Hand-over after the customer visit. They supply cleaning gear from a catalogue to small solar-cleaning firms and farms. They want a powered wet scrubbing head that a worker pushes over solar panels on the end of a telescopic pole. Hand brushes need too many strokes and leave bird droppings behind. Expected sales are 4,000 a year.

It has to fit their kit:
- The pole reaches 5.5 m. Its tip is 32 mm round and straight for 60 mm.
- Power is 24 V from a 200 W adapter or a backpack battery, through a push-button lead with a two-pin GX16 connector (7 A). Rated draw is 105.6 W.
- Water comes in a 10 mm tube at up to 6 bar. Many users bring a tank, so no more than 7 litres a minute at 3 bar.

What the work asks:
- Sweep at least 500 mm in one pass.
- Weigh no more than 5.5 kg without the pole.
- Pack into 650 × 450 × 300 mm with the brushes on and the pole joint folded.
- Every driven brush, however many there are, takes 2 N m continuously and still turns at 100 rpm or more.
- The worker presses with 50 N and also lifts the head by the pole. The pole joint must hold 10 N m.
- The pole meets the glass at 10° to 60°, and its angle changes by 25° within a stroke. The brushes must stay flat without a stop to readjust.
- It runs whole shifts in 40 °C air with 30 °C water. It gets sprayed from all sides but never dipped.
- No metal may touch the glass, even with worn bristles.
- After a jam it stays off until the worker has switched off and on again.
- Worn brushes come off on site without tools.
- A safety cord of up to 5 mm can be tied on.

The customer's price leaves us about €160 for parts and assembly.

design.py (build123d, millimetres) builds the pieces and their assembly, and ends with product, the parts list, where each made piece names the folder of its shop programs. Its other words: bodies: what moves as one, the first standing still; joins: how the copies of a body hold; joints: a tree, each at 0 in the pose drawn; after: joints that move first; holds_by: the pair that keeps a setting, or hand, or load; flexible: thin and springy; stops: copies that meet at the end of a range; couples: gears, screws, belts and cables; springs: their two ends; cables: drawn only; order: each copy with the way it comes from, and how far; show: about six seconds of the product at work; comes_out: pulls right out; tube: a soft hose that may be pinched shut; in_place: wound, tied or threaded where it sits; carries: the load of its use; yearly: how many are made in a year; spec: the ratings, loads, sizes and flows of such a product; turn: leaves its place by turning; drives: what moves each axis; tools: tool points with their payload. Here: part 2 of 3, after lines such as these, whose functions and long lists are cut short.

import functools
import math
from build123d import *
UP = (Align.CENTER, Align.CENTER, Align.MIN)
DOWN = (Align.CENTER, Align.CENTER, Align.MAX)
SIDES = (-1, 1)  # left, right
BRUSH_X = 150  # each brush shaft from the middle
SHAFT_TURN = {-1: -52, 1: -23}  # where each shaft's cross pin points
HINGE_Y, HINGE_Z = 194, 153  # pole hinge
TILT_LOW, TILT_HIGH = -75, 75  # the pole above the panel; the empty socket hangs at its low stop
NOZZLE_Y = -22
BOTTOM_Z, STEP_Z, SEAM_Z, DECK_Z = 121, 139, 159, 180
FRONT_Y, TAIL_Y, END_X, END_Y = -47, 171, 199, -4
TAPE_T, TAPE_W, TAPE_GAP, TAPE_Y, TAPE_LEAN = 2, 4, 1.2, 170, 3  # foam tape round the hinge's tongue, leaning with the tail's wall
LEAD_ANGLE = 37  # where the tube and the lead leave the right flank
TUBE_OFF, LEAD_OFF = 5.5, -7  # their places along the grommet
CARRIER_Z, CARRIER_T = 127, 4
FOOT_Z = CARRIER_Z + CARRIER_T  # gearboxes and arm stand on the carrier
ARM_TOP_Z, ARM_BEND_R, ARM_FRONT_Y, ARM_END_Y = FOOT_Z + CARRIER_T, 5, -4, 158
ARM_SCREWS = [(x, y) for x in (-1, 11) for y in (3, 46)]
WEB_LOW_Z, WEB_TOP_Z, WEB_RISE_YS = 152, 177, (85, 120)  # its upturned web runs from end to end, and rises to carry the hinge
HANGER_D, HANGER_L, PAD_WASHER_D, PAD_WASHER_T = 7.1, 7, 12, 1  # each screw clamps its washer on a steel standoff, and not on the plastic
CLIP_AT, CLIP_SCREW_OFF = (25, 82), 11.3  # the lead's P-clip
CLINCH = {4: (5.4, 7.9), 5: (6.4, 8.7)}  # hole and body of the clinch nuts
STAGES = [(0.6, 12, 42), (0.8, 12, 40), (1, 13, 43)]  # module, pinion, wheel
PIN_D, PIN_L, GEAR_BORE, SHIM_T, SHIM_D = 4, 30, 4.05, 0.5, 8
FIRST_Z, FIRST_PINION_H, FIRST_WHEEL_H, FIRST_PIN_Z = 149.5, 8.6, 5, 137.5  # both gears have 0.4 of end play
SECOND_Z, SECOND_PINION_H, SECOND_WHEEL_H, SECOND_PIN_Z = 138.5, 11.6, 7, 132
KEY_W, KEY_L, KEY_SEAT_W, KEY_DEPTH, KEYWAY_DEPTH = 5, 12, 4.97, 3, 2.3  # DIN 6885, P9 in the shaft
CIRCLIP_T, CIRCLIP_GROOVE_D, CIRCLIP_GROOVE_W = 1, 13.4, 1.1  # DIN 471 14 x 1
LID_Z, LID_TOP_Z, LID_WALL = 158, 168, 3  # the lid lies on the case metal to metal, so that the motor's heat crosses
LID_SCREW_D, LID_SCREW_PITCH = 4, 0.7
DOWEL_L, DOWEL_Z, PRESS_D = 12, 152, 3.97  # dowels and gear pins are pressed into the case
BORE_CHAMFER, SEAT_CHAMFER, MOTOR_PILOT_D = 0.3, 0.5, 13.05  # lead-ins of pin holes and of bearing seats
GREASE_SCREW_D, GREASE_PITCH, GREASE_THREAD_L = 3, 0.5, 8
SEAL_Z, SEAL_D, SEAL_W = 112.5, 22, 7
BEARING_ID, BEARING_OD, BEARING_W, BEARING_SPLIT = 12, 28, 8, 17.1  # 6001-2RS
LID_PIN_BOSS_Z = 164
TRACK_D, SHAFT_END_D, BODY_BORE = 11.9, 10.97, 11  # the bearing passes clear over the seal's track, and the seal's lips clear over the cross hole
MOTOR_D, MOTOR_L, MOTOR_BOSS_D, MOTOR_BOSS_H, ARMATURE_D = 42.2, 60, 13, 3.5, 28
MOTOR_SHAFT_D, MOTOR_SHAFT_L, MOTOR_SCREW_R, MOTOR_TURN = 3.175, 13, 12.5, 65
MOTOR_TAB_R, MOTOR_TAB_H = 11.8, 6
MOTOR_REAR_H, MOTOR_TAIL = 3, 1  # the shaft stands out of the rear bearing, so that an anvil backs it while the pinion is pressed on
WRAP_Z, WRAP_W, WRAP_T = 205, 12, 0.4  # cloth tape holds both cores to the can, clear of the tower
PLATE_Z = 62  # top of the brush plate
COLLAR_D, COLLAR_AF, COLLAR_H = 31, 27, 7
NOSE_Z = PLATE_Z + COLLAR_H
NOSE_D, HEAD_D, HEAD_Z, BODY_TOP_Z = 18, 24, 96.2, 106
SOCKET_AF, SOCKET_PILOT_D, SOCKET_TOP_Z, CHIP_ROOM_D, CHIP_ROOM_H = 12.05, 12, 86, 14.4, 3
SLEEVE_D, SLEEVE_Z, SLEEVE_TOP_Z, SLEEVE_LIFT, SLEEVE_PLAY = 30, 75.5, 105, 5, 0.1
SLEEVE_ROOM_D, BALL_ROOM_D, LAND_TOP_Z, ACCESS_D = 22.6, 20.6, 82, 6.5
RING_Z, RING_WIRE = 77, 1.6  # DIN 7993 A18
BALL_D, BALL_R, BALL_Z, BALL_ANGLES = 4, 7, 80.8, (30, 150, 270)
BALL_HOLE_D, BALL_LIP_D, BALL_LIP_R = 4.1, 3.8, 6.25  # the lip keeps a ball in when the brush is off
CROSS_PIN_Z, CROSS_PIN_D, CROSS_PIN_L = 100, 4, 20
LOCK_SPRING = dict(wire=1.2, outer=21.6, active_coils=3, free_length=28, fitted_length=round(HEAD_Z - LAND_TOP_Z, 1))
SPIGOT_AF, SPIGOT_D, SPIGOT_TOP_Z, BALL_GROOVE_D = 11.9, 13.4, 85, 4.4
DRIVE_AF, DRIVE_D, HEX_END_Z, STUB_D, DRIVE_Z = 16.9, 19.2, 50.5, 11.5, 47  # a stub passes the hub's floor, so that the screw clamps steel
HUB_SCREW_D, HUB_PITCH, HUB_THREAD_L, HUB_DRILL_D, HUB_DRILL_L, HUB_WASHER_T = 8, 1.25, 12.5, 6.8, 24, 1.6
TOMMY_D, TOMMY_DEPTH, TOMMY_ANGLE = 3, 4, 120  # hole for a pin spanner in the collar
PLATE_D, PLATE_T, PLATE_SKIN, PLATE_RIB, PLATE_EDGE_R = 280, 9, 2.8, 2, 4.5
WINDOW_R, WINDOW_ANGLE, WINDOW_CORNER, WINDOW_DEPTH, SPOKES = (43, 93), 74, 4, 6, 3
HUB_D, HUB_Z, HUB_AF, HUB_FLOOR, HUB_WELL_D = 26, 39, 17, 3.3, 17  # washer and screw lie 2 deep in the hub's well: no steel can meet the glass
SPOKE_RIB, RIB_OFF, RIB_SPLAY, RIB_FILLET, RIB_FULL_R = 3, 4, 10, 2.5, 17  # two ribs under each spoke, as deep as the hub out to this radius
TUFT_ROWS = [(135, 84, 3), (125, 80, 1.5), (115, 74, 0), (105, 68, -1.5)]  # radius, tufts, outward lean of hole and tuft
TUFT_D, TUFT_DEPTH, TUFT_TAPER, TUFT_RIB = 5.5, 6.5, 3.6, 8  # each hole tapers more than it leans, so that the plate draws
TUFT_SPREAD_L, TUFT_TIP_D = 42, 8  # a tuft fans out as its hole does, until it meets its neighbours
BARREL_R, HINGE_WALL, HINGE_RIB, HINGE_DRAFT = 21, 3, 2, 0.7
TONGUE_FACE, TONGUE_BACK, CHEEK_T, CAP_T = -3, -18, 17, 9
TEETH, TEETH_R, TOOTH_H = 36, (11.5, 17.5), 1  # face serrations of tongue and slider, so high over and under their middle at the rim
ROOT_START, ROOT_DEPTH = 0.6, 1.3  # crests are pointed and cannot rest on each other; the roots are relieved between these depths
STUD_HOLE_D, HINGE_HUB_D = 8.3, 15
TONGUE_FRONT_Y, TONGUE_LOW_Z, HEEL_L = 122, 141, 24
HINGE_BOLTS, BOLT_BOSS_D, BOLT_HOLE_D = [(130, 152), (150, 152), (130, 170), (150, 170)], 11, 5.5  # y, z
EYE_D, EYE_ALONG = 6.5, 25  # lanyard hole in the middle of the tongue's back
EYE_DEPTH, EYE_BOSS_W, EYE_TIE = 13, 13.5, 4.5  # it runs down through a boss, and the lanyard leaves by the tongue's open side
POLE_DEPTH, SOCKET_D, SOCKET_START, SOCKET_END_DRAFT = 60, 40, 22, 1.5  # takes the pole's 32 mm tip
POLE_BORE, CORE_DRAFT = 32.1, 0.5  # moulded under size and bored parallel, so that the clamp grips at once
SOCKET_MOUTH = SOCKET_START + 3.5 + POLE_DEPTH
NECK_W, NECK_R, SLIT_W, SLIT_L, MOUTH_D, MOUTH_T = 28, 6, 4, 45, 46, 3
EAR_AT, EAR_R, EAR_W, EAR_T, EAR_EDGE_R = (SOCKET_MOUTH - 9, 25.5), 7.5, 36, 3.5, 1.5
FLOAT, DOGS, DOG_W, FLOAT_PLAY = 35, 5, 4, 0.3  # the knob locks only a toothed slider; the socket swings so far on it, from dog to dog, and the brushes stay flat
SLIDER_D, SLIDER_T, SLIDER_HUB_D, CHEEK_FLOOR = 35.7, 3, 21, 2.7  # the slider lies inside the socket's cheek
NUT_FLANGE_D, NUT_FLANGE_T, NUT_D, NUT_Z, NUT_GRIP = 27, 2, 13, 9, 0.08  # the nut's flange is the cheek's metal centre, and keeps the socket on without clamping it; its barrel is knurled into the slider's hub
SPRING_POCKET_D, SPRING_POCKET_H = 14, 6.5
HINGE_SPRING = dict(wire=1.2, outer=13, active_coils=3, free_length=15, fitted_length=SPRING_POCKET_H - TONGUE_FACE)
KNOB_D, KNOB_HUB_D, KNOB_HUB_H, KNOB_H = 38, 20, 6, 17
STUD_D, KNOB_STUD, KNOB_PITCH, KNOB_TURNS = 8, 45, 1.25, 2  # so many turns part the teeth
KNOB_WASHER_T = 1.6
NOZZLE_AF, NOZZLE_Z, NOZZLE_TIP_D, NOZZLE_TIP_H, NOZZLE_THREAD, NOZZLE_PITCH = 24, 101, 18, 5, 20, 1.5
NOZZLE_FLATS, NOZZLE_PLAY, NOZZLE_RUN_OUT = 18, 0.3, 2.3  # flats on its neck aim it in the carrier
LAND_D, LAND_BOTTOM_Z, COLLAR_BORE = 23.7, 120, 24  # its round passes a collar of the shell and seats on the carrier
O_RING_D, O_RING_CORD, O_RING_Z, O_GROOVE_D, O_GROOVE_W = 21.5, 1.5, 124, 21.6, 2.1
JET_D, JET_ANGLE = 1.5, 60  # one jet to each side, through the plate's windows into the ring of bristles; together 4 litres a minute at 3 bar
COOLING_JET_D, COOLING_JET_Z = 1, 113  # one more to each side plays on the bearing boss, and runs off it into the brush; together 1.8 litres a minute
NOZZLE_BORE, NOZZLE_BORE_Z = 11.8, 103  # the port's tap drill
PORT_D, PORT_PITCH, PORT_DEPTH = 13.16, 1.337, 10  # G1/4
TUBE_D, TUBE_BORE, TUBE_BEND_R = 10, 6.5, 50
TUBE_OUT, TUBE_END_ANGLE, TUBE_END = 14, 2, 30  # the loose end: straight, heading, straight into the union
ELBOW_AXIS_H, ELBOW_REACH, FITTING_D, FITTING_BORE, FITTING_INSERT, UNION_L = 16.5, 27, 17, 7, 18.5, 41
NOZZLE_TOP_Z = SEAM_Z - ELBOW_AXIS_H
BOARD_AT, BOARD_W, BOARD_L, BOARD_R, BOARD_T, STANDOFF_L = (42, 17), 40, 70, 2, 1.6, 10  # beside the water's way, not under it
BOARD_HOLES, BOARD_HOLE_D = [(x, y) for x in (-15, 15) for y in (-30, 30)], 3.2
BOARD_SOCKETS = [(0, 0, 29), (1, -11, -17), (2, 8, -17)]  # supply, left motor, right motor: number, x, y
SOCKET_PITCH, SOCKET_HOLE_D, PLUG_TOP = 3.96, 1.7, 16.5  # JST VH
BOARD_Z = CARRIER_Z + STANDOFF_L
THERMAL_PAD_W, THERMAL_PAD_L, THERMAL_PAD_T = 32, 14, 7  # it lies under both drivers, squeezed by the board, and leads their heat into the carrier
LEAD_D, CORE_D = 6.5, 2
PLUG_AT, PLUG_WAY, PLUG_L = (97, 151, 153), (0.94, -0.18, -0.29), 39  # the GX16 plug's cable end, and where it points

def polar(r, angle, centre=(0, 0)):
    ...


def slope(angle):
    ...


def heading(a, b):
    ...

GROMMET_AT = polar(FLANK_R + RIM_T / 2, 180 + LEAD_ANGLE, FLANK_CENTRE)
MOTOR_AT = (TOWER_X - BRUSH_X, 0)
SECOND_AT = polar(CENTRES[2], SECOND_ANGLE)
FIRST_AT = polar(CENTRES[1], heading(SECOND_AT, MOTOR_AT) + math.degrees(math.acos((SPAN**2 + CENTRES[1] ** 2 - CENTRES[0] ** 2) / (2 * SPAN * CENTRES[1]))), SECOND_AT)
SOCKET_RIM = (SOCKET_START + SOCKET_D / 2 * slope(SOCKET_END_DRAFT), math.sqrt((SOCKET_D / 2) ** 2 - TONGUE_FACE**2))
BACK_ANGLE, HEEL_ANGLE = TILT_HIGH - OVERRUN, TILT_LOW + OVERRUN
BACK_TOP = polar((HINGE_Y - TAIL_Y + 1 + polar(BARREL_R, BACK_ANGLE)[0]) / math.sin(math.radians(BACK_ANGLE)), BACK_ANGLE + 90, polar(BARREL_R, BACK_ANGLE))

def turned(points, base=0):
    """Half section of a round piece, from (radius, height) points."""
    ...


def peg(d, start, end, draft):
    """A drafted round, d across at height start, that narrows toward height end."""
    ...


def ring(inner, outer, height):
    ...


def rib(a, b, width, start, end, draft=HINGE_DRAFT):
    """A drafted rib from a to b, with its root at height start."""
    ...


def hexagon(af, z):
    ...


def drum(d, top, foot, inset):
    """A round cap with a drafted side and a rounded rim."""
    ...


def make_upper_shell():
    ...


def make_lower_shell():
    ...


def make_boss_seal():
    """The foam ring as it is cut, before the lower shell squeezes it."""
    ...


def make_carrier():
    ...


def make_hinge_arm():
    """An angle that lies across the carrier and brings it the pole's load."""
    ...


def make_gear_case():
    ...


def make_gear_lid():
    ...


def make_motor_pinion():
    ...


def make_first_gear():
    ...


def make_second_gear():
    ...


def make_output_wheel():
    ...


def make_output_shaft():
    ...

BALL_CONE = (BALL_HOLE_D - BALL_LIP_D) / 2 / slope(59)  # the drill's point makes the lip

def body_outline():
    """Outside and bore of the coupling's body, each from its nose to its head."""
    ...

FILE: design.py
def make_coupling_body():
    outside, bore = body_outline()
    with BuildPart() as body:
        revolve(turned(outside + bore[::-1], NOSE_Z), Axis.Z)
        with Locations((0, 0, SOCKET_TOP_Z - NOSE_Z)):
            Cylinder(CHIP_ROOM_D / 2, CHIP_ROOM_H, align=UP, mode=Mode.SUBTRACT)  # the broach runs out here
        extrude(hexagon(SOCKET_AF, 0), SOCKET_TOP_Z - NOSE_Z, dir=(0, 0, 1), mode=Mode.SUBTRACT)
        with Locations((0, 0, RING_Z - NOSE_Z)):
            Torus(NOSE_D / 2, RING_WIRE / 2, mode=Mode.SUBTRACT)
        with Locations((0, 0, CROSS_PIN_Z - NOSE_Z)):
            Cylinder(CROSS_PIN_D / 2, 30, rotation=(0, 90, 0), mode=Mode.SUBTRACT)
        for angle in BALL_ANGLES:
            with Locations(Location((0, 0, BALL_Z - NOSE_Z), (0, 0, angle)) * Rotation(0, 90, 0)):
                add(ball_hole(), mode=Mode.SUBTRACT)
    return body.part


def ball_hole():
    with BuildPart() as hole:
        revolve(turned([(0, 4), (BALL_LIP_D / 2, 4), (BALL_LIP_D / 2, BALL_LIP_R), (BALL_HOLE_D / 2, BALL_LIP_R + BALL_CONE), (BALL_HOLE_D / 2, NOSE_D), (0, NOSE_D)]), Axis.Z)
    return hole.part


# Under the land a 45 degree ramp cams the balls in, and comes to rest on the snap ring
LAND_Z, LIFT_STOP_Z = RING_Z + RING_WIRE / math.sqrt(2) - SLEEVE_PLAY / 2, HEAD_Z - SLEEVE_LIFT


def sleeve_outline():
    """Outside and bore of the release sleeve, each from the top down."""
    outer, land, room, guide = SLEEVE_D / 2, (NOSE_D + SLEEVE_PLAY) / 2, SLEEVE_ROOM_D / 2, (HEAD_D + SLEEVE_PLAY) / 2
    outside = [(outer - 0.6, SLEEVE_TOP_Z), (outer, SLEEVE_TOP_Z - 0.6), (outer, SLEEVE_Z + 0.6), (outer - 0.6, SLEEVE_Z)]
    bore = [(guide + 0.5, SLEEVE_TOP_Z), (guide, SLEEVE_TOP_Z - 0.5), (guide, LIFT_STOP_Z), (room, LIFT_STOP_Z), (room, LAND_TOP_Z), (land + 0.3, LAND_TOP_Z), (land, LAND_TOP_Z - 0.3)]
    relief = BALL_ROOM_D / 2
    return outside, bore + [(land, LAND_Z), (relief, LAND_Z - relief + land), (relief, SLEEVE_Z + 0.3), (relief + 0.3, SLEEVE_Z)]


def make_release_sleeve():
    outside, bore = sleeve_outline()
    with BuildPart() as sleeve:
        revolve(turned(outside + bore[::-1], SLEEVE_Z), Axis.Z)
        with Locations((0, 0, CROSS_PIN_Z - SLEEVE_Z)):
            Cylinder(ACCESS_D / 2, 40, rotation=(0, 90, 0), mode=Mode.SUBTRACT)
    return sleeve.part


def coil(spring):
    with BuildPart() as tube:
        Cylinder(spring["outer"] / 2, spring["fitted_length"], align=UP)
        Cylinder(spring["outer"] / 2 - spring["wire"], spring["fitted_length"], align=UP, mode=Mode.SUBTRACT)
    return tube.part


def make_lock_spring():
    return coil(LOCK_SPRING)


TOMMY_AT = (*polar(COLLAR_D / 2, TOMMY_ANGLE), COLLAR_H / 2)


def spigot_outline():
    """The spigot's drive end and its top end, each as far as the collar's upper edge."""
    drive, collar, top = DRIVE_D / 2, COLLAR_D / 2, SPIGOT_D / 2
    lower = [(STUB_D / 2 - 0.3, DRIVE_Z), (STUB_D / 2, DRIVE_Z + 0.3), (STUB_D / 2, HEX_END_Z), (drive - 1.2, HEX_END_Z), (drive, HEX_END_Z + 1.2), (drive, PLATE_Z), (collar - 0.4, PLATE_Z), (collar, PLATE_Z + 0.4), (collar, NOSE_Z - 0.8)]
    return lower, [(top - 1.7, SPIGOT_TOP_Z), (top, SPIGOT_TOP_Z - 1.7), (top, NOSE_Z), (collar - 0.8, NOSE_Z)]


def make_brush_spigot():
    lower, upper = spigot_outline()
    screw, drill, tapped, drilled = HUB_SCREW_D / 2, HUB_DRILL_D / 2, DRIVE_Z + HUB_THREAD_L, DRIVE_Z + HUB_DRILL_L
    hole = [(0, drilled + drill / slope(70)), (drill, drilled), (drill, tapped), (screw, tapped), (screw, DRIVE_Z + BORE_CHAMFER), (screw + BORE_CHAMFER, DRIVE_Z)]
    with BuildPart() as tommy:
        revolve(turned([(0, 0), (TOMMY_D / 2, 0), (TOMMY_D / 2, TOMMY_DEPTH), (0, TOMMY_DEPTH + TOMMY_D / 2 / slope(59))]), Axis.Z)
    with BuildPart() as spigot:
        revolve(turned([*hole, *lower, *upper[::-1], (0, SPIGOT_TOP_Z)], PLATE_Z), Axis.Z)
        with Locations(Plane(TOMMY_AT, z_dir=polar(-1, TOMMY_ANGLE))):
            add(tommy.part, mode=Mode.SUBTRACT)
        with Locations((0, 0, BALL_Z - PLATE_Z)):
            Torus(BALL_R, BALL_GROOVE_D / 2, mode=Mode.SUBTRACT)
        for af, z, length in ((SPIGOT_AF, COLLAR_H, SPIGOT_TOP_Z - NOSE_Z), (DRIVE_AF, DRIVE_Z - PLATE_Z, PLATE_Z - DRIVE_Z)):
            with BuildSketch(Plane.XY.offset(z)):
                Circle(COLLAR_D / 2)
                RegularPolygon(af / 2, 6, major_radius=False, mode=Mode.SUBTRACT)
            extrude(amount=length, mode=Mode.SUBTRACT)
        with Locations(*[(s * (COLLAR_AF / 2 + 5), 0) for s in SIDES]):
            Box(10, COLLAR_D, COLLAR_H, align=UP, mode=Mode.SUBTRACT)  # spanner flats
    return spigot.part


def window(grow, z):
    """One window of the plate, about the -x axis."""
    with BuildSketch(Plane.XY.offset(z)) as outline:
        Polygon((0, 0), polar(PLATE_D, 180 - WINDOW_ANGLE / 2), polar(PLATE_D, 180 + WINDOW_ANGLE / 2), align=None)
        Circle(WINDOW_R[1], mode=Mode.INTERSECT)
        Circle(WINDOW_R[0], mode=Mode.SUBTRACT)
        fillet(outline.vertices().filter_by(lambda v: abs(v.Y) > 1), WINDOW_CORNER)
        if grow:
            offset(amount=grow)
    return outline.sketch


@functools.cache
def plate_skin():
    """The brush plate before its underside is cored out; z = 0 is its top."""
    with BuildPart() as opening:
        extrude(window(0, 0), WINDOW_DEPTH, dir=(0, 0, -1), taper=3)
    with BuildPart() as plate:
        add(peg(PLATE_D, -PLATE_T, 0, 2))
        fillet(plate.edges().group_by(Axis.Z)[-1], PLATE_EDGE_R)
        with PolarLocations(0, SPOKES):
            add(opening.part, mode=Mode.SUBTRACT)
        fillet([e for w in plate.faces().sort_by(Axis.Z)[-1].inner_wires() for e in w.edges()], 1.2)
    return plate.part


def tuft_places(row):
    r, count, _ = TUFT_ROWS[row]
    return PolarLocations(r, count, start_angle=180 / count * (row % 2))


def hub_and_ribs(reach):
    """The hub with the ribs of all spokes, which run into it at its full depth and rise to the ring of tufts."""
    foot = HUB_Z - PLATE_Z
    with BuildPart() as frame:
        with BuildSketch(Plane.XY.offset(-1)) as plan:
            Circle(HUB_D / 2)
            with PolarLocations(0, SPOKES), Locations(*[Location((0, s * RIB_OFF), s * RIB_SPLAY) for s in SIDES]):
                Rectangle(reach, SPOKE_RIB, align=(Align.MIN, Align.CENTER))
            fillet(plan.vertices().filter_by(lambda v: math.hypot(v.X, v.Y) < HUB_D), RIB_FILLET)
        extrude(amount=-1 - foot, dir=(0, 0, -1), taper=0.5)
        revolve(turned([(0, 0), (reach + 2, 0), (reach + 2, 1 - PLATE_T), (RIB_FULL_R, foot), (0, foot)]), Axis.Z, mode=Mode.INTERSECT)
    return frame.part


def hub_socket():
    """The hexagon that the spigot drives, and the hole for its stub."""
    seat = DRIVE_Z - PLATE_Z
    depth = -seat - HUB_FLOOR
    with BuildPart() as socket:
        with BuildSketch():
            RegularPolygon(HUB_AF / 2 + depth * slope(0.5), 6, major_radius=False, rotation=30)
        extrude(amount=depth, dir=(0, 0, -1), taper=0.5)
        add(peg(STUB_D + 0.3, -depth, seat, 1))
    return socket.part


def plate_blank():
    """The brush plate without its tuft holes."""
    with BuildPart() as frame:
        extrude(window(PLATE_RIB + 0.3, -1), WINDOW_DEPTH - 1, dir=(0, 0, -1), taper=2)
    inner = TUFT_ROWS[-1][0] - TUFT_RIB / 2
    with BuildPart() as hollow:
        add(peg(2 * inner, -PLATE_T, -PLATE_SKIN, 2))
        with PolarLocations(0, SPOKES):
            add(frame.part, mode=Mode.SUBTRACT)
            add(rib((0, 0), (1 - WINDOW_R[0], 0), PLATE_RIB, -1, -WINDOW_DEPTH, 1), mode=Mode.SUBTRACT)
        for (outside, _, _), (inside, _, _) in zip(TUFT_ROWS, TUFT_ROWS[1:]):  # grooves between the tuft rows
            a, b = inside + TUFT_RIB / 2, outside - TUFT_RIB / 2
            revolve(turned([(a - 0.1, -PLATE_T), (b + 0.1, -PLATE_T), (b - 0.1, -PLATE_SKIN), (a + 0.1, -PLATE_SKIN)]), Axis.Z)
    with BuildPart() as plate:
        add(plate_skin())
        add(hollow.part, mode=Mode.SUBTRACT)
        add(hub_and_ribs(inner + 1))
        add(hub_socket(), mode=Mode.SUBTRACT)
        add(peg(HUB_WELL_D, HUB_Z - PLATE_Z, DRIVE_Z - PLATE_Z, 1), mode=Mode.SUBTRACT)
    return plate.part


def make_brush_plate():
    with BuildPart() as plate:
        add(plate_blank())
        with Locations(*[Pos(0, 0, -PLATE_T) * at * Rot(0, -lean, 0) for row, (_, _, lean) in enumerate(TUFT_ROWS) for at in tuft_places(row).locations]):
            add(peg(TUFT_D + 0.6 * slope(TUFT_TAPER), -0.3, TUFT_DEPTH, TUFT_TAPER), mode=Mode.SUBTRACT)
    return plate.part


def make_tuft_row(row):
    r, spread, free = TUFT_D / 2 + 0.04, slope(TUFT_TAPER), PLATE_Z - PLATE_T  # packed tight round its wire staple
    with BuildPart() as bundle:
        revolve(turned([(0, TUFT_DEPTH), (r - TUFT_DEPTH * spread, TUFT_DEPTH), (r + TUFT_SPREAD_L * spread, -TUFT_SPREAD_L), (TUFT_TIP_D / 2, -free - 1), (0, -free - 1)]), Axis.Z)
    with BuildPart() as tuft:
        add(bundle.part, rotation=(0, -TUFT_ROWS[row][2], 0))
        split(bisect_by=Plane.XY.offset(-free))  # trimmed level
    with BuildPart() as ring:
        with tuft_places(row):
            add(tuft.part)
    return ring.part


# ---------------------------------------------------------------- pole hinge

TEETH_PLANE = TONGUE_FACE / 2


def serration(face, turn):
    """A ring of face teeth that stands on the given face and points at the other; a groove lies at the angle turn."""
    way = math.copysign(1, TEETH_PLANE - face)
    far = TEETH_R[1] + 2
    rise, half_pitch = way * TOOTH_H * far / TEETH_R[1], far * slope(180 / TEETH)
    flank = [((1 + h) / 2 * half_pitch, TEETH_PLANE + h * rise) for h in (-ROOT_START, 1.8)]  # it runs on past the crest
    with BuildPart() as groove:
        with BuildSketch(Plane.YZ.offset(far)) as mouth:
            Polygon((0, TEETH_PLANE - ROOT_DEPTH * rise), *flank, *[(-y, z) for y, z in flank[::-1]], align=None)
        loft([mouth.sketch.face(), Vertex(0, 0, TEETH_PLANE)])
        Box(2 * TEETH_R[0] - 4, 10, 10, mode=Mode.SUBTRACT)
    top = TEETH_PLANE + way * 1.1 * TOOTH_H
    with BuildPart() as ring:
        revolve(turned([(TEETH_R[0] - 0.2, face), (TEETH_R[1] + 0.2, face), (TEETH_R[1], top), (TEETH_R[0], top)]), Axis.Z)
        with PolarLocations(0, TEETH, start_angle=turn):
            add(groove.part, mode=Mode.SUBTRACT)
    return ring.part


def tongue_outline(inset, z):
    front, low, wall, high = TONGUE_FRONT_Y - HINGE_Y, TONGUE_LOW_Z - HINGE_Z, TAIL_Y - HINGE_Y, WEB_TOP_Z - HINGE_Z
    heel, back = polar(BARREL_R, HEEL_ANGLE), polar(BARREL_R, BACK_ANGLE)
    with BuildSketch(Plane.XY.offset(z)) as outline:
        with BuildLine():
            Polyline(back, BACK_TOP, (wall - 9, BACK_TOP[1]), (wall - 19, high), (front, high), (front, low), (wall + 3, low), polar(HEEL_L, HEEL_ANGLE - 90, heel), heel)
            ThreePointArc(heel, (BARREL_R, 0), back)
        make_face()
        if inset:
            offset(amount=-inset, kind=Kind.INTERSECTION)
    return outline.sketch


EYE_AT = (*polar(EYE_ALONG, BACK_ANGLE + 90, polar(BARREL_R, BACK_ANGLE)), (TONGUE_BACK + TONGUE_FACE) / 2)


def eye_pin(outside=EYE_D / 2):
    """The lanyard's hole, which a side core forms; it begins so far outside the tongue's back."""
    with BuildPart() as pin:
        with Locations(Plane(EYE_AT, z_dir=(0, 1, 0))):
            add(peg(EYE_D + 2 * outside * slope(CORE_DRAFT), outside, -EYE_DEPTH - 0.2, CORE_DRAFT))
    return pin.part


def make_hinge_bracket():
    floor, depth = TONGUE_FACE - HINGE_WALL, TONGUE_FACE - TONGUE_BACK
    bolts = [(y - HINGE_Y, z - HINGE_Z) for y, z in HINGE_BOLTS]
    wall = TAPE_Y - TAPE_W / 2 - HINGE_Y
    foot, eye_foot = (wall, TONGUE_LOW_Z - HINGE_Z), EYE_AT[1] - EYE_DEPTH
    with BuildPart() as pocket:
        extrude(tongue_outline(HINGE_WALL, TONGUE_BACK), floor - TONGUE_BACK, dir=(0, 0, 1), taper=HINGE_DRAFT)
        add(peg(HINGE_HUB_D, floor, TONGUE_BACK, HINGE_DRAFT), mode=Mode.SUBTRACT)
        with Locations(*bolts):
            add(peg(BOLT_BOSS_D + 1, floor, TONGUE_BACK, HINGE_DRAFT), mode=Mode.SUBTRACT)
        add(rib(foot, polar(60, 90 + TAPE_LEAN, foot), TAPE_W - 0.4, floor, TONGUE_BACK), mode=Mode.SUBTRACT)  # it backs the tape
        add(rib((EYE_AT[0], eye_foot), (EYE_AT[0], BACK_TOP[1]), EYE_BOSS_W, floor, TONGUE_BACK), mode=Mode.SUBTRACT)
        add(rib((wall - 1.5, eye_foot + EYE_TIE / 2), (-3, eye_foot + EYE_TIE / 2), EYE_TIE, floor, TONGUE_BACK), mode=Mode.SUBTRACT)  # it ties the eye's boss to the ribs on both sides
        ribs = [(bolts[0], bolts[3]), (bolts[1], bolts[2]), (bolts[1], (wall - 1.5, bolts[3][1])), (bolts[1], (0, 0)), (bolts[3], (wall - 1.5, bolts[3][1]))]
        ribs += [(at, (at[0], foot[1])) for at in bolts[:2]]
        for a, b in ribs + [((0, 0), polar(40, angle)) for angle in (0, 50, 100, 235, 290)]:
            add(rib(a, b, HINGE_RIB + 0.4, floor, TONGUE_BACK), mode=Mode.SUBTRACT)
        upright = pocket.edges().filter_by(lambda edge: edge.bounding_box().size.Z > 1)
        fillet(upright.filter_by_position(Axis.X, wall - 1, EYE_AT[0]).filter_by_position(Axis.Y, eye_foot - 1, BACK_TOP[1]), 1.1)  # the lanyard pulls on these corners
    with BuildPart() as bracket:
        extrude(tongue_outline(0, TONGUE_FACE), depth, dir=(0, 0, -1), taper=HINGE_DRAFT)
        add(pocket.part, mode=Mode.SUBTRACT)
        add(serration(TONGUE_FACE, TILT_LOW + 180 / TEETH))
        for holes, d in (([(0, 0)], STUD_HOLE_D), (bolts, BOLT_HOLE_D)):
            with Locations(*holes):
                add(peg(d + 0.2, TONGUE_BACK, TONGUE_FACE, 0.5), mode=Mode.SUBTRACT)
        add(eye_pin(), mode=Mode.SUBTRACT)
    return bracket.part


HUB_TOP = CHEEK_T - NUT_FLANGE_T
CHEEK_RIM, CHEEK_CEILING = TONGUE_FACE + FLOAT_PLAY, HUB_TOP - FLOAT_PLAY - CHEEK_FLOOR


def make_hinge_slider():
    """A toothed disc with a hub for the socket to swing on; its dogs stand as they do at the float's low stop."""
    with BuildPart() as slider:
        add(peg(SLIDER_D, 0, CHEEK_CEILING - FLOAT_PLAY, HINGE_DRAFT))
        with BuildPart(mode=Mode.INTERSECT):
            Cylinder(SLIDER_D, SLIDER_T, align=UP)
            with PolarLocations(0, DOGS, start_angle=FLOAT / 2):
                add(rib((0, 0), (SLIDER_D, 0), DOG_W, SLIDER_T, CHEEK_CEILING))
        add(peg(SLIDER_HUB_D + 2 * HUB_TOP * slope(CORE_DRAFT), 0, HUB_TOP, CORE_DRAFT))
        chamfer(slider.edges().group_by(Axis.Z)[-1], SEAT_CHAMFER)
        add(serration(0, 0))
        add(peg(SPRING_POCKET_D + 0.2, 0, SPRING_POCKET_H, 1), mode=Mode.SUBTRACT)
        add(peg(STUD_HOLE_D + 0.1, NUT_Z, SPRING_POCKET_H, 1), mode=Mode.SUBTRACT)
        with Locations((0, 0, HUB_TOP)):
            CounterSinkHole((NUT_D - NUT_GRIP) / 2, NUT_D / 2 + BORE_CHAMFER, depth=HUB_TOP - NUT_Z + FLOAT_PLAY, counter_sink_angle=90)
    return slider.part


def nut_outline():
    """The hinge nut's outside, from its barrel's end to its flange's face."""
    barrel, flange = NUT_D / 2, NUT_FLANGE_D / 2
    return [(barrel - 0.5, NUT_Z), (barrel, NUT_Z + 0.5), (barrel, HUB_TOP), (flange - 0.2, HUB_TOP), (flange, HUB_TOP + 0.2), (flange, CHEEK_T)]


def make_hinge_nut():
    bore = STUD_D / 2
    with BuildPart() as flanged:
        revolve(turned([*nut_outline(), (bore, CHEEK_T), (bore, NUT_Z + BORE_CHAMFER), (bore + BORE_CHAMFER, NUT_Z)], NUT_Z), Axis.Z)
    return flanged.part


def cheek_outline(inset, z):
    with BuildSketch(Plane.XY.offset(z)) as outline:
        Circle(BARREL_R - inset)
        Rectangle(SOCKET_START + HINGE_WALL - 0.2 - inset, NECK_W - 2 * inset, align=(Align.MIN, Align.CENTER))
        fillet(outline.vertices().filter_by(lambda v: 0 < v.X < BARREL_R), NECK_R + inset)
    return outline.sketch


def cheek_room():
    """The hollow of the cheek, open toward the tongue; the wedges left in it stop the slider's dogs."""
    half, depth = (360 / DOGS - FLOAT) / 2, CHEEK_CEILING - SLIDER_T - FLOAT_PLAY
    apex = ((DOG_W / 2 - (CHEEK_CEILING - SLIDER_T) * slope(HINGE_DRAFT)) / math.sin(math.radians(half)), 0)
    with BuildPart() as stop:
        with BuildSketch(Plane.XY.offset(CHEEK_CEILING)):
            Polygon(apex, polar(BARREL_R, -half, apex), polar(BARREL_R, half, apex), align=None)
            with Locations((SLIDER_HUB_D / 2 + 1, 0)):
                Rectangle(BARREL_R - SLIDER_HUB_D / 2 - 2, NECK_W, align=(Align.MIN, Align.CENTER), mode=Mode.INTERSECT)
        extrude(amount=depth, dir=(0, 0, -1), taper=HINGE_DRAFT)
    with BuildPart() as room:
        extrude(cheek_outline(HINGE_WALL - 0.1, CHEEK_RIM), CHEEK_CEILING - CHEEK_RIM, dir=(0, 0, 1), taper=HINGE_DRAFT)
        with PolarLocations(0, DOGS, start_angle=180 / DOGS):
            add(stop.part, mode=Mode.SUBTRACT)
    return room.part


def ear_outline(r, z):
    with BuildSketch(Plane.XY.offset(z)) as outline:
        with Locations(EAR_AT):
            Circle(r)
            Rectangle(2 * r, EAR_AT[1] - 7, align=(Align.CENTER, Align.MAX))
    return outline.sketch


def socket_tube():
    with BuildPart() as tube:
        with Locations(Rotation(0, 90, 0)):
            add(tube_blank())
    return tube.part


def tube_blank():
    with BuildPart() as blank:
        bead = [(SOCKET_D / 2, SOCKET_MOUTH - 2 * MOUTH_T), (MOUTH_D / 2, SOCKET_MOUTH - MOUTH_T), (MOUTH_D / 2, SOCKET_MOUTH - 0.5), (SOCKET_D / 2, SOCKET_MOUTH)]
        revolve(turned([(0, SOCKET_START), (SOCKET_D / 2, SOCKET_RIM[0]), *bead, (0, SOCKET_MOUTH)]), Axis.Z)
    return blank.part

def socket_core():
    """The drafted bore and the clamp's slit, which one side core forms."""
    bottom, mouth, slit_end = SOCKET_MOUTH - POLE_DEPTH, POLE_BORE / 2 + 0.02, SOCKET_MOUTH - SLIT_L + SLIT_W / 2
    with BuildPart() as plug:
        revolve(turned([(0, bottom), (mouth - (POLE_DEPTH - 1) * slope(CORE_DRAFT), bottom), (mouth, SOCKET_MOUTH - 1), (mouth + 1, SOCKET_MOUTH), (0, SOCKET_MOUTH)]), Axis.Z)
    with BuildPart() as core:
        add(plug.part, rotation=(0, 90, 0))
        with BuildSketch(Plane.XZ):
            Polygon((slit_end, -SLIT_W / 2), (SOCKET_MOUTH, -SLIT_W / 2 - 0.3), (SOCKET_MOUTH, SLIT_W / 2 + 0.3), (slit_end, SLIT_W / 2), align=None)
            with Locations((slit_end, 0)):
                Circle(SLIT_W / 2)  # a round end starts no crack
        extrude(amount=EAR_AT[1] + EAR_R + 1, dir=(0, 1, 0))
    return core.part


EAR_SEAT = SLIT_W / 2 + EAR_T


def socket_blank():
    """The pole socket before its bore and slit."""
    with BuildPart() as ears:
        for s, recess in ((1, 4.5), (-1, 4.05)):  # for the bolt's head, and across the flats of its nut
            extrude(ear_outline(EAR_R, 0), EAR_W / 2, dir=(0, 0, s), taper=1)
            fillet(ears.edges().group_by(Axis.Z)[-1 if s > 0 else 0], EAR_EDGE_R)
            with BuildSketch(Plane.XY.offset(s * EAR_SEAT)):
                with Locations(EAR_AT):
                    Circle(recess) if s > 0 else RegularPolygon(recess, 6, major_radius=False, rotation=30)
                    Rectangle(2 * recess, EAR_AT[1] - 8, align=(Align.CENTER, Align.MAX))
            extrude(amount=EAR_W / 2, dir=(0, 0, s), taper=-0.7, mode=Mode.SUBTRACT)
            with Locations(EAR_AT):
                add(peg(BOLT_HOLE_D + 0.1, s * EAR_SEAT, 0, 1), mode=Mode.SUBTRACT)
    with BuildPart() as socket:
        extrude(cheek_outline(0, 0), CHEEK_T, dir=(0, 0, 1), taper=HINGE_DRAFT)
        extrude(cheek_outline(0, 0), -CHEEK_RIM, dir=(0, 0, -1), taper=HINGE_DRAFT)  # its rim covers the teeth
        add(cheek_room(), mode=Mode.SUBTRACT)
        add(peg(NUT_FLANGE_D + 2 * FLOAT_PLAY, CHEEK_T, HUB_TOP - FLOAT_PLAY, 1), mode=Mode.SUBTRACT)
        add(peg(SLIDER_HUB_D + FLOAT_PLAY + 0.05, CHEEK_CEILING, HUB_TOP, CORE_DRAFT), mode=Mode.SUBTRACT)
        add(socket_tube())
        add(ears.part)
    return socket.part


def socket_moulding():
    with BuildPart() as socket:
        add(socket_blank())
        add(socket_core(), mode=Mode.SUBTRACT)
    return socket.part


def make_pole_socket():
    with BuildPart() as socket:
        add(socket_moulding())
        with Locations(Location((SOCKET_MOUTH, 0, 0), (0, 90, 0))):
            Cylinder(POLE_BORE / 2, POLE_DEPTH, align=DOWN, mode=Mode.SUBTRACT)
    return socket.part


def make_hinge_cap():
    floor = CAP_T - HINGE_WALL
    with BuildPart() as cap:
        add(peg(2 * BARREL_R - 0.4, 0, CAP_T, 2))
        fillet(cap.edges().group_by(Axis.Z)[-1], 2.5)
        add(peg(2 * (BARREL_R - HINGE_WALL), 0, floor, 2), mode=Mode.SUBTRACT)
        add(peg(HINGE_HUB_D - 0.4, floor, 0, 1))
        for angle in range(0, 360, 60):
            add(rib((0, 0), polar(BARREL_R - 2, angle), HINGE_RIB, floor, 0, 1))
        add(peg(STUD_HOLE_D + 0.2, 0, CAP_T, 0.6), mode=Mode.SUBTRACT)
    return cap.part


def make_hinge_spring():
    return coil(HINGE_SPRING)


# ---------------------------------------------------------------- nozzle and board

NOZZLE_BASE, NOZZLE_CORNER_R = NOZZLE_Z - NOZZLE_TIP_H, NOZZLE_AF / 2 + 2
JET_L, COOLING_JET_L = 6.5, 9


def jet(side, depth=0):
    """A point on a jet's axis, so deep under the tip's cone; each jet stands square to the cone."""
    r, z = (NOZZLE_TIP_D - NOZZLE_TIP_H / slope(JET_ANGLE)) / 2, NOZZLE_Z - NOZZLE_TIP_H / 2
    r, z = polar(depth, 90 + JET_ANGLE, (r, z))
    return Vector(side * r, 0, z - CARRIER_Z)


def cooling_jet(side, depth=0):
    """A point on the level line from the nozzle's axis to a brush shaft, so far inside the hexagon's corners."""
    return Vector(*polar(NOZZLE_CORNER_R - depth, heading((0, NOZZLE_Y), (side * BRUSH_X, 0))), COOLING_JET_Z - CARRIER_Z)


JETS = [(line, side, d, length) for line, d, length in ((jet, JET_D, JET_L), (cooling_jet, COOLING_JET_D, COOLING_JET_L)) for side in SIDES]


def nozzle_outline():
    """The nozzle's tip and its threaded neck, each from its end to the hexagon."""
    tip, neck, land = NOZZLE_TIP_D / 2, NOZZLE_THREAD / 2, LAND_D / 2
    lower = [(tip - NOZZLE_TIP_H / slope(JET_ANGLE), NOZZLE_BASE), (tip, NOZZLE_Z), (NOZZLE_AF / 2, NOZZLE_Z), (NOZZLE_CORNER_R, NOZZLE_Z + 1.2)]
    return lower, [(neck - 1, NOZZLE_TOP_Z), (neck, NOZZLE_TOP_Z - 1), (neck, CARRIER_Z), (land, CARRIER_Z), (land, LAND_BOTTOM_Z), (NOZZLE_CORNER_R, LAND_BOTTOM_Z)]


def make_nozzle():
    """z = 0 is the shoulder that seats under the carrier."""
    lower, upper = nozzle_outline()
    port, bore, tapped = PORT_D / 2, NOZZLE_BORE / 2, NOZZLE_TOP_Z - PORT_DEPTH
    inside = [(port, NOZZLE_TOP_Z), (port, tapped), (bore, tapped), (bore, NOZZLE_BORE_Z), (0, NOZZLE_BORE_Z - bore / slope(59)), (0, NOZZLE_BASE)]
    with BuildPart() as nozzle:
        revolve(turned(lower + upper[::-1] + inside, CARRIER_Z), Axis.Z)
        extrude(hexagon(NOZZLE_AF, 0), 40, both=True, mode=Mode.INTERSECT)
        with Locations((0, 0, O_RING_Z - O_GROOVE_W / 2 - CARRIER_Z)):
            add(ring(O_GROOVE_D, NOZZLE_AF, O_GROOVE_W), mode=Mode.SUBTRACT)
        with Locations(*[(0, s * (NOZZLE_FLATS / 2 + 2)) for s in SIDES]):
            Box(NOZZLE_THREAD, 4, NOZZLE_TOP_Z - CARRIER_Z, align=UP, mode=Mode.SUBTRACT)
        for line, s, d, length in JETS:
            with Locations(Plane(line(s, -1), z_dir=line(s, 1) - line(s))):
                Cylinder(d / 2, length + 1, align=UP, mode=Mode.SUBTRACT)
    return nozzle.part


def make_fuse_board():
    with BuildPart() as board:
        with BuildSketch():
            RectangleRounded(BOARD_W, BOARD_L, BOARD_R)
            with Locations(*BOARD_HOLES):
                Circle(BOARD_HOLE_D / 2, mode=Mode.SUBTRACT)
            with Locations(*[(x + s * SOCKET_PITCH / 2, y) for _, x, y in BOARD_SOCKETS for s in SIDES]):
                Circle(SOCKET_HOLE_D / 2, mode=Mode.SUBTRACT)
        extrude(amount=BOARD_T)
    return board.part


# ---------------------------------------------------------------- bought parts


def cap_screw(d, length):
    """ISO 4762."""
    head, key = {3: (5.5, 2.5), 4: (7, 3), 5: (8.5, 4)}[d]
    with BuildPart() as screw:
        revolve(turned([(0, -length), (0.38 * d, -length), (d / 2, 0.12 * d - length), (d / 2, 0), (head / 2, 0), (head / 2, 0.9 * d), (head / 2 - 0.1 * d, d), (0, d)]), Axis.Z)
        extrude(hexagon(key, d), 0.55 * d, dir=(0, 0, -1), mode=Mode.SUBTRACT)
    return screw.part


def make_hub_screw():
    """ISO 7380 M8 x 12."""
    r = HUB_SCREW_D / 2
    with BuildPart() as screw:
        revolve(turned([(0, -12), (r - 0.6, -12), (r, -11.4), (r, 0), (7, 0), (7, 0.7), (6.35, 1.8), (4.9, 3.4), (2.9, 4.4), (0, 4.4)]), Axis.Z)
        extrude(hexagon(5, 4.4), 2.6, dir=(0, 0, -1), mode=Mode.SUBTRACT)
    return screw.part


def make_carrier_screw():
    """ISO 7380 M4 x 6."""
    with BuildPart() as screw:
        revolve(turned([(0, -6), (1.55, -6), (2, -5.5), (2, 0), (3.8, 0), (3.8, 0.35), (3.45, 0.9), (2.6, 1.7), (1.55, 2.2), (0, 2.2)]), Axis.Z)
        extrude(hexagon(2.5, 2.2), 1.3, dir=(0, 0, -1), mode=Mode.SUBTRACT)
    return screw.part


def make_o_ring():
    with BuildPart() as seal:
        Torus((O_RING_D + O_RING_CORD) / 2, O_RING_CORD / 2)
    return seal.part


def pan_screw(d, length, head, height, point=0):
    """ISO 7045, or with a point a tapping screw."""
    tip = [(0.1 * d, -length), (d / 2, point - length)] if point else [(0.38 * d, -length), (d / 2, 0.12 * d - length)]
    with BuildPart() as screw:
        revolve(turned([(0, -length), *tip, (d / 2, 0), (head / 2, 0), (head / 2, height / 2), (0.32 * head, height), (0, height)]), Axis.Z)
        with BuildSketch(Plane.XY.offset(height)):
            Rectangle(d, 0.22 * d)
            Rectangle(0.22 * d, d)
        extrude(amount=-0.55 * height, mode=Mode.SUBTRACT)
    return screw.part


def nut(d, af, height):
    corner = 0.578 * af
    with BuildPart() as solid:
        revolve(turned([(d / 2, 0), (0.495 * af, 0), (corner, 0.05 * af), (corner, height - 0.05 * af), (0.495 * af, height), (d / 2, height)]), Axis.Z)
        extrude(hexagon(af, 0), height, dir=(0, 0, 1), mode=Mode.INTERSECT)
    return solid.part


def clinch_nut(d):
    shank, body = CLINCH[d]
    with BuildPart() as solid:
        revolve(turned([(d / 2, -0.9), (shank / 2, -0.9), (shank / 2, 0), (body / 2, 0), (body / 2, 2), (d / 2, 2)]), Axis.Z)
    return solid.part


def dowel(length):
    """ISO 8734, 4 m6."""
    with BuildPart() as pin:
        Cylinder(PIN_D / 2, length, align=UP)
        chamfer(pin.edges().filter_by(GeomType.CIRCLE), 0.35)
    return pin.part


def make_cross_pin():
    """ISO 8752, along x."""
    with BuildPart() as pin:
        Cylinder(CROSS_PIN_D / 2, CROSS_PIN_L, rotation=(0, 90, 0))
        chamfer(pin.edges().filter_by(GeomType.CIRCLE), 0.4)
        Cylinder(CROSS_PIN_D / 2 - 0.8, CROSS_PIN_L, rotation=(0, 90, 0), mode=Mode.SUBTRACT)
        Box(CROSS_PIN_L, 0.5, CROSS_PIN_D, align=UP, mode=Mode.SUBTRACT)
    return pin.part


def make_key():
    with BuildPart() as key:
        with BuildSketch():
            SlotOverall(KEY_L, KEY_W)
        extrude(amount=KEY_W)
        chamfer(key.faces().filter_by(Axis.Z).edges(), 0.3)
    return key.part


def make_circlip():
    inner, lug, back, gap, wide = CIRCLIP_GROOVE_D / 2, 3.5, 2.1, 3.3, 3.4
    with BuildPart() as clip:
        with BuildSketch():
            with Locations((0, 0.2 * back)):
                Circle(inner + 0.8 * back)
            with Locations(*[(s * (gap + wide) / 2, -0.6 * inner) for s in SIDES]):
                Rectangle(wide, inner + lug, align=(Align.CENTER, Align.MAX))
            Circle(inner + lug, mode=Mode.INTERSECT)
            Circle(inner, mode=Mode.SUBTRACT)
            Rectangle(gap, inner + 2 * lug, align=(Align.CENTER, Align.MAX), mode=Mode.SUBTRACT)
            with Locations(*[(s * (gap + wide) / 2, -inner - 1.1) for s in SIDES]):
                Circle(0.85, mode=Mode.SUBTRACT)
        extrude(amount=CIRCLIP_T)
    return clip.part


def make_snap_ring():
    with BuildPart() as wire:
        Torus(NOSE_D / 2, RING_WIRE / 2, major_angle=338, rotation=(0, 0, 11))
    return wire.part


def make_ball():
    with BuildPart() as ball:
        Sphere(BALL_D / 2)
    return ball.part


def make_lip_seal():
    r, outer = TRACK_D / 2, SEAL_D / 2
    case = [(outer - 0.35, 0), (outer, 0.7), (outer, SEAL_W - 0.7), (outer - 0.35, SEAL_W), (outer - 1.4, SEAL_W), (outer - 1.4, 2)]
    lips = [(r + 2.1, 2), (r + 1.8, 3), (r + 2.8, 4.6), (r + 2.1, 6.6), (r + 1.6, 6.6), (r, 5), (r + 1.4, 2), (r, 0.7), (r, 0.3), (r + 1.5, 0)]
    with BuildPart() as seal:
        revolve(turned(case + lips), Axis.Z)
    return seal.part


def make_motor():
    """Its face lies on z = 0 and its shaft points down."""
    with BuildPart() as motor:
        Cylinder(MOTOR_D / 2, MOTOR_L, align=UP)
        fillet(motor.edges().filter_by(GeomType.CIRCLE), 0.9)
        Cylinder(MOTOR_BOSS_D / 2, MOTOR_BOSS_H, align=DOWN)
        with Locations((0, 0, MOTOR_L)):
            Cylinder(MOTOR_BOSS_D / 2, MOTOR_REAR_H, align=UP)  # rear bearing
        with Locations(*[(0, s * MOTOR_TAB_R, MOTOR_L) for s in SIDES]):
            Box(3.6, 0.5, MOTOR_TAB_H, align=UP)  # terminals
        with Locations(*[polar(s * MOTOR_SCREW_R, MOTOR_TURN) for s in SIDES]):
            Cylinder(1.5, 4.5, align=UP, mode=Mode.SUBTRACT)
        with Locations((0, 0, MOTOR_L + MOTOR_REAR_H)):
            Hole(MOTOR_SHAFT_D / 2 + 0.02)
        with Locations((0, 0, 7)):
            Cylinder(ARMATURE_D / 2 + 0.5, 43, align=UP, mode=Mode.SUBTRACT)  # between the magnets
    return motor.part


def make_rotor():
    shaft, armature, tail = MOTOR_SHAFT_D / 2, ARMATURE_D / 2, MOTOR_L + MOTOR_REAR_H + MOTOR_TAIL
    with BuildPart() as rotor:
        revolve(turned([(0, -MOTOR_SHAFT_L), (shaft - 0.2, -MOTOR_SHAFT_L), (shaft, 0.2 - MOTOR_SHAFT_L), (shaft, 7.1), (4, 7.1), (4, 10), (armature, 10), (armature, 43), (4, 43), (4, 49.9), (shaft, 49.9), (shaft, tail), (0, tail)]), Axis.Z)
    return rotor.part


def make_knob():
    with BuildPart() as knob:
        with BuildSketch(Plane.XY.offset(KNOB_HUB_H)) as star:
            Circle(KNOB_D / 2)
            with PolarLocations(KNOB_D * 0.58, 6):
                Circle(KNOB_D * 0.16, mode=Mode.SUBTRACT)
            fillet(star.vertices(), 2.5)
        extrude(amount=KNOB_H - KNOB_HUB_H)
        fillet(knob.faces().sort_by(Axis.Z)[-1].edges(), 1.5)
        Cylinder(KNOB_HUB_D / 2, KNOB_HUB_H, align=UP)
        Cylinder(4.5, KNOB_H - 4, align=UP, mode=Mode.SUBTRACT)
    return knob.part


def make_knob_stud():
    with BuildPart() as stud:
        revolve(turned([(0, -KNOB_STUD), (3.3, -KNOB_STUD), (4, 0.7 - KNOB_STUD), (4, 0), (4.5, 0), (4.5, KNOB_H - 4), (0, KNOB_H - 4)]), Axis.Z)
    return stud.part


COLLAR_OUT, COLLAR_CATCH, COLLAR_SLEEVE_D = 3, 7, 12  # release collar of a push-in port


def push_in_port():
    """The room for tube and collar, from the collar's end at z = 0 inward."""
    with BuildPart() as port:
        Cylinder(TUBE_D / 2, FITTING_INSERT, align=DOWN)
        Cylinder(COLLAR_SLEEVE_D / 2, COLLAR_CATCH, align=DOWN)
        with Locations((0, 0, -COLLAR_CATCH)):
            Cylinder(COLLAR_SLEEVE_D / 2 + 1, 2, align=DOWN)  # for the collar's barb
    return port.part


def make_release_collar():
    r, sleeve = TUBE_D / 2 + 0.1, COLLAR_SLEEVE_D / 2
    with BuildPart() as collar:
        revolve(turned([(r + 0.4, 0), (7, 0), (7.5, -0.5), (7.5, -2), (sleeve, -2), (sleeve, -COLLAR_CATCH), (sleeve + 0.6, -COLLAR_CATCH), (sleeve, -1 - COLLAR_CATCH), (r, -1 - COLLAR_CATCH), (r, -0.4)]), Axis.Z)
    return collar.part


def make_elbow_stud():
    with BuildPart() as stud:
        extrude(hexagon(16, 0), 5.5, dir=(0, 0, 1))
        Cylinder(PORT_D / 2, 7, align=DOWN)
        Cylinder(FITTING_BORE / 2 + 1, 9.5, align=UP)
        Cylinder(FITTING_BORE / 2, 30, mode=Mode.SUBTRACT)
    return stud.part


def make_elbow_body():
    with BuildPart() as body:
        with Locations((0, 0, 5.5)):
            Cylinder(FITTING_D / 2 - 0.5, ELBOW_AXIS_H - 5.5, align=UP)
        with Locations(Location((-FITTING_D / 2, 0, ELBOW_AXIS_H), (0, 90, 0))):
            add(drum(FITTING_D, ELBOW_REACH - COLLAR_OUT + FITTING_D / 2, ELBOW_REACH, 0))
            Cylinder(FITTING_D / 2, ELBOW_REACH, align=UP)
        with Locations((0, 0, 5.5)):
            Cylinder(FITTING_BORE / 2 + 1, 4, align=UP, mode=Mode.SUBTRACT)
            Cylinder(FITTING_BORE / 2, ELBOW_AXIS_H - 2, align=UP, mode=Mode.SUBTRACT)
        with Locations(Location((ELBOW_REACH, 0, ELBOW_AXIS_H), (0, 90, 0))):
            Cylinder(FITTING_BORE / 2 - 0.1, ELBOW_REACH, align=DOWN, mode=Mode.SUBTRACT)
            add(push_in_port(), mode=Mode.SUBTRACT)
    return body.part


UNION_RING_W = 1.5


def make_union_ring():
    """The steel guide that is pressed into each end of the union and keeps its collar."""
    r, face = COLLAR_SLEEVE_D / 2, -COLLAR_OUT - UNION_RING_W
    with BuildPart() as guide:
        revolve(turned([(r, -COLLAR_OUT), (FITTING_D / 2, -COLLAR_OUT), (FITTING_D / 2, face), (r + 1, face), (r + 1, -COLLAR_CATCH), (r, -COLLAR_CATCH)]), Axis.Z)
    return guide.part


def make_union_body():
    r, end = FITTING_D / 2, UNION_L / 2 - COLLAR_OUT - UNION_RING_W
    half = [(r - 2.5, 2), (r, 4.5), (r + 0.3, end - 1), (r, end), (FITTING_BORE / 2, end)]
    with BuildPart() as body:
        revolve(turned(half + [(a, -z) for a, z in half[::-1]]), Axis.Z)
        with Locations(Location((0, 0, UNION_L / 2)), Location((0, 0, -UNION_L / 2), (180, 0, 0))):
            add(push_in_port(), mode=Mode.SUBTRACT)
            Cylinder(COLLAR_SLEEVE_D / 2 + 1, COLLAR_CATCH, align=DOWN, mode=Mode.SUBTRACT)
    return body.part


# The water tube lies level with the seam: straight back, a bend to the grommet, and a loose end
TUBE_START = (0, NOZZLE_Y + ELBOW_REACH - FITTING_INSERT)
TUBE_PASS = polar(TUBE_OFF, LEAD_ANGLE + 90, GROMMET_AT)
TUBE_BEND_END = polar((TUBE_BEND_R * (1 - math.sin(math.radians(LEAD_ANGLE))) - TUBE_PASS[0]) / math.cos(math.radians(LEAD_ANGLE)), LEAD_ANGLE, TUBE_PASS)
TUBE_BEND_START = (0, TUBE_BEND_END[1] - TUBE_BEND_R * math.cos(math.radians(LEAD_ANGLE)))
TUBE_SAG_START = polar(TUBE_OUT, LEAD_ANGLE, TUBE_PASS)
TUBE_SAG_END = polar(TUBE_BEND_R, TUBE_END_ANGLE + 90, polar(TUBE_BEND_R, LEAD_ANGLE - 90, TUBE_SAG_START))
TUBE_TIP = polar(TUBE_END, TUBE_END_ANGLE, TUBE_SAG_END)
UNION_AT = polar(UNION_L / 2 - FITTING_INSERT, TUBE_END_ANGLE, TUBE_TIP)


def make_water_tube():
    with BuildPart() as tube:
        with BuildLine() as path:
            Line(TUBE_START, TUBE_BEND_START)
            RadiusArc(TUBE_BEND_START, TUBE_BEND_END, TUBE_BEND_R)
            Line(TUBE_BEND_END, TUBE_SAG_START)
            RadiusArc(TUBE_SAG_START, TUBE_SAG_END, TUBE_BEND_R)
            Line(TUBE_SAG_END, TUBE_TIP)
        with BuildSketch(Plane((*TUBE_START, 0), z_dir=(0, 1, 0))):
            Circle(TUBE_D / 2)
            Circle(TUBE_BORE / 2, mode=Mode.SUBTRACT)
        sweep(path=path.line)
    return tube.part


def make_plug_body():
    """GX16: its front end lies on z = 0 and the lead leaves along z."""
    bore = LEAD_D / 2
    with BuildPart() as body:
        revolve(turned([(5.75, 0), (6.45, 0), (6.45, 10.7), (7.1, 10.7), (7.1, 12), (6.45, 12), (6.45, 14.2), (8, 14.2), (8, PLUG_L - 12), (bore + 2.5, PLUG_L - 8), (bore + 2.5, PLUG_L), (bore, PLUG_L), (bore, 12.9), (5.75, 12.9)]), Axis.Z)
        with BuildSketch(Plane.XY.offset(16)):  # flutes along the barrel
            with PolarLocations(8, 20):
                Rectangle(0.6, 0.8)
        extrude(amount=PLUG_L - 30, mode=Mode.SUBTRACT)
        with BuildSketch(Plane.XY.offset(PLUG_L - 6)):  # the cable clamp and its two screws
            Rectangle(17, 5)
            Circle(bore, mode=Mode.SUBTRACT)
        extrude(amount=5)
        with Locations(*[(s * 6.9, 0, PLUG_L - 3.5) for s in SIDES]):
            Cylinder(1.5, 7.4, rotation=(90, 0, 0))
    return body.part


def make_plug_ring():
    with BuildPart() as nut_ring:
        with BuildSketch(Plane.XY.offset(3.5)):
            Circle(9.5)
            with PolarLocations(9.5, 24):
                Rectangle(0.7, 0.9, mode=Mode.SUBTRACT)
        extrude(amount=10.6)
        Cylinder(8, 12, align=UP, mode=Mode.SUBTRACT)
        Cylinder(6.5, 15, align=UP, mode=Mode.SUBTRACT)
    return nut_ring.part


def make_plug_insert():
    with BuildPart() as insert:
        with Locations((0, 0, 0.4)):
            Cylinder(5.75, 12.5, align=UP)
        with Locations(*[(s * 3.8, 0) for s in SIDES]):
            Cylinder(1.1, 10, align=UP, mode=Mode.SUBTRACT)
    return insert.part


def make_board_socket():
    """JST B2P-VH."""
    with BuildPart() as socket:
        with Locations((0, -0.5)):
            Box(7.9, 8.5, 3.2, align=UP)
        with Locations((0, -4.1)):
            Box(5, 1.3, 9.4, align=UP)  # the latch wall keys the plug
        with Locations(*[(s * SOCKET_PITCH / 2, 0, -3.4) for s in SIDES]):
            Box(1.14, 1.14, 14.3, align=UP)
    return socket.part


def make_board_plug():
    """JST VHR-2N."""
    with BuildPart() as plug:
        with Locations((0, 0.15, 3.2)):
            Box(7.9, 7.2, PLUG_TOP - 3.2, align=UP)
        with Locations((0, -4.6, 9.6)):
            Box(4, 2.4, 5, align=UP)  # latch
        with Locations(*[(s * SOCKET_PITCH / 2, 0, 3.2) for s in SIDES]):
            Box(1.08, 1.08, 8, align=UP, mode=Mode.SUBTRACT)  # the contacts spring on the posts
    return plug.part


def make_thermal_pad():
    """The pad as it is cut, before the board squeezes it."""
    with BuildPart() as soft:
        Box(THERMAL_PAD_W, THERMAL_PAD_L, THERMAL_PAD_T, align=UP)
    return soft.part


CORE_Y = MOTOR_TAB_R - 1.1
CORE_OFF = math.sqrt(((MOTOR_D + CORE_D) / 2 + 0.1) ** 2 - CORE_Y**2)  # inboard of the motor's axis


def make_core_wrap():
    with BuildPart() as wrap:
        with BuildSketch():
            for grow, mode in ((WRAP_T, Mode.ADD), (0, Mode.SUBTRACT)):
                Circle(MOTOR_D / 2 + grow, mode=mode)
                with Locations(*[(-CORE_OFF, s * CORE_Y) for s in SIDES]):
                    Circle(CORE_D / 2 + 0.3 + grow, mode=mode)
        extrude(amount=WRAP_W)
    return wrap.part


CLIP_T = 1.2
CLIP_LEAD_Z = ARM_TOP_Z + CLIP_T + LEAD_D / 2


def make_p_clip():
    """The lead runs along y, and the screw is at -x."""
    with BuildPart() as clip:
        with BuildSketch(Plane.XZ):
            Rectangle(CLIP_SCREW_OFF + 5, 2 * CLIP_T, align=(Align.MAX, Align.MIN))
            with Locations((0, CLIP_LEAD_Z - ARM_TOP_Z)):
                Circle(LEAD_D / 2 + CLIP_T)
                Circle(LEAD_D / 2, mode=Mode.SUBTRACT)
        extrude(amount=5, both=True)
        with Locations((-CLIP_SCREW_OFF, 0)):
            Cylinder(2.2, 10, mode=Mode.SUBTRACT)
    return clip.part


# ---------------------------------------------------------------- places

FLIP = Rot(180, 0, 0)
HINGE = Plane((0, HINGE_Y, HINGE_Z), x_dir=(0, 1, 0), z_dir=(1, 0, 0)).location
SOCKET = HINGE * Rot(0, 0, TILT_LOW)
KNOB_FACE = TONGUE_BACK - CAP_T - KNOB_WASHER_T
ELBOW = Location((0, NOZZLE_Y, NOZZLE_TOP_Z), (0, 0, 90))
UNION = Location((*UNION_AT, SEAM_Z), (0, 0, TUBE_END_ANGLE)) * Rot(0, 90, 0)
PLUG_FRONT = Vector(PLUG_AT) + Vector(PLUG_WAY).normalized() * PLUG_L
PLUG = Plane(PLUG_FRONT, z_dir=-Vector(PLUG_WAY)).location


def drive(side, at, z):
    """A place on a gearbox; the left one is the right one turned round."""
    return Location((side * (BRUSH_X + at[0]), side * at[1], z), (0, 0, 90 - 90 * side))


def drives(places, z):
    return [drive(side, at, z) for side in SIDES for at in places]


def spindle(side, z, turn=0):
    """A place on a brush shaft."""
    return Location((side * BRUSH_X, 0, z), (0, 0, SHAFT_TURN[side] + turn))


def gear_turn(side, stage):
    """How the pinion of a stage stands so that it meshes with its wheel."""
    axes = [MOTOR_AT, FIRST_AT, SECOND_AT, (0, 0)]
    _, pinion, wheel = STAGES[stage]
    wheel_turn = SHAFT_TURN[side] - (90 - 90 * side) if stage == 2 else gear_turn(side, stage + 1)
    line = heading(axes[stage + 1], axes[stage])
    return (line + 180 + ((line - wheel_turn) * wheel - 180) / pinion) % (360 / pinion)


def gear(side, stage, at, z):
    return drive(side, at, z) * Rot(0, 0, gear_turn(side, stage))


if __name__ == "__main__":
    case, lid, boss_seal, motor, rotor = make_gear_case(), make_gear_lid(), make_boss_seal(), make_motor(), make_rotor()
    pinion, first, second, wheel, shaft = make_motor_pinion(), make_first_gear(), make_second_gear(), make_output_wheel(), make_output_shaft()
    inner_ring, outer_ring = ring(BEARING_ID, BEARING_SPLIT, BEARING_W), ring(BEARING_SPLIT + 0.05, BEARING_OD, BEARING_W)
    seal, key, circlip, shim, gear_pin, lid_dowel = make_lip_seal(), make_key(), make_circlip(), ring(PIN_D + 0.05, SHIM_D, SHIM_T), dowel(PIN_L), dowel(DOWEL_L)
    body, sleeve, lock_spring, ball, snap_ring, cross_pin = make_coupling_body(), make_release_sleeve(), make_lock_spring(), make_ball(), make_snap_ring(), make_cross_pin()
    spigot, plate, rows = make_brush_spigot(), make_brush_plate(), [make_tuft_row(row) for row in range(len(TUFT_ROWS))]
    hub_washer, hub_screw, bolt_washer = ring(8.4, 16, HUB_WASHER_T), make_hub_screw(), ring(5.3, 10, 1)
    lid_screw, foot_screw, hinge_bolt, grease_screw = cap_screw(LID_SCREW_D, 20), cap_screw(4, 10), cap_screw(5, 22), cap_screw(GREASE_SCREW_D, 6)
    small_screw, carrier_screw, shell_screw = pan_screw(3, 6, 5.6, 2.4), make_carrier_screw(), pan_screw(3.5, 16, 6.6, 2.9, 2.8)
    clinch_4, clinch_5, standoff = clinch_nut(4), clinch_nut(5), ring(3, 4.2, STANDOFF_L)
    board_socket, board_plug, collar, union_ring = make_board_socket(), make_board_plug(), make_release_collar(), make_union_ring()
    core_wrap, hanger, pad_washer = make_core_wrap(), ring(4, HANGER_D, HANGER_L), ring(4.3, PAD_WASHER_D, PAD_WASHER_T)
    shim_places = [(FIRST_AT, FIRST_Z - SHIM_T), (SECOND_AT, SECOND_Z - SHIM_T), (FIRST_AT, LID_PIN_BOSS_Z - SHIM_T), (SECOND_AT, LID_Z - SHIM_T)]
    socket_places = [Pos(BOARD_AT[0] + x, BOARD_AT[1] + y, BOARD_Z + BOARD_T) for _, x, y in BOARD_SOCKETS]
    assembly = Compound(children=[
        Pos(0, 0, CARRIER_Z) * make_carrier(),  # Carrier-1
        Pos(0, 0, FOOT_Z) * make_hinge_arm(),  # Hinge arm-1
        *[Pos(*at, ARM_TOP_Z) * foot_screw for at in ARM_SCREWS],  # Arm screw
        Pos(0, 0, 0) * make_upper_shell(),  # Upper shell-1
        Pos(0, 0, 0) * make_lower_shell(),  # Lower shell-1
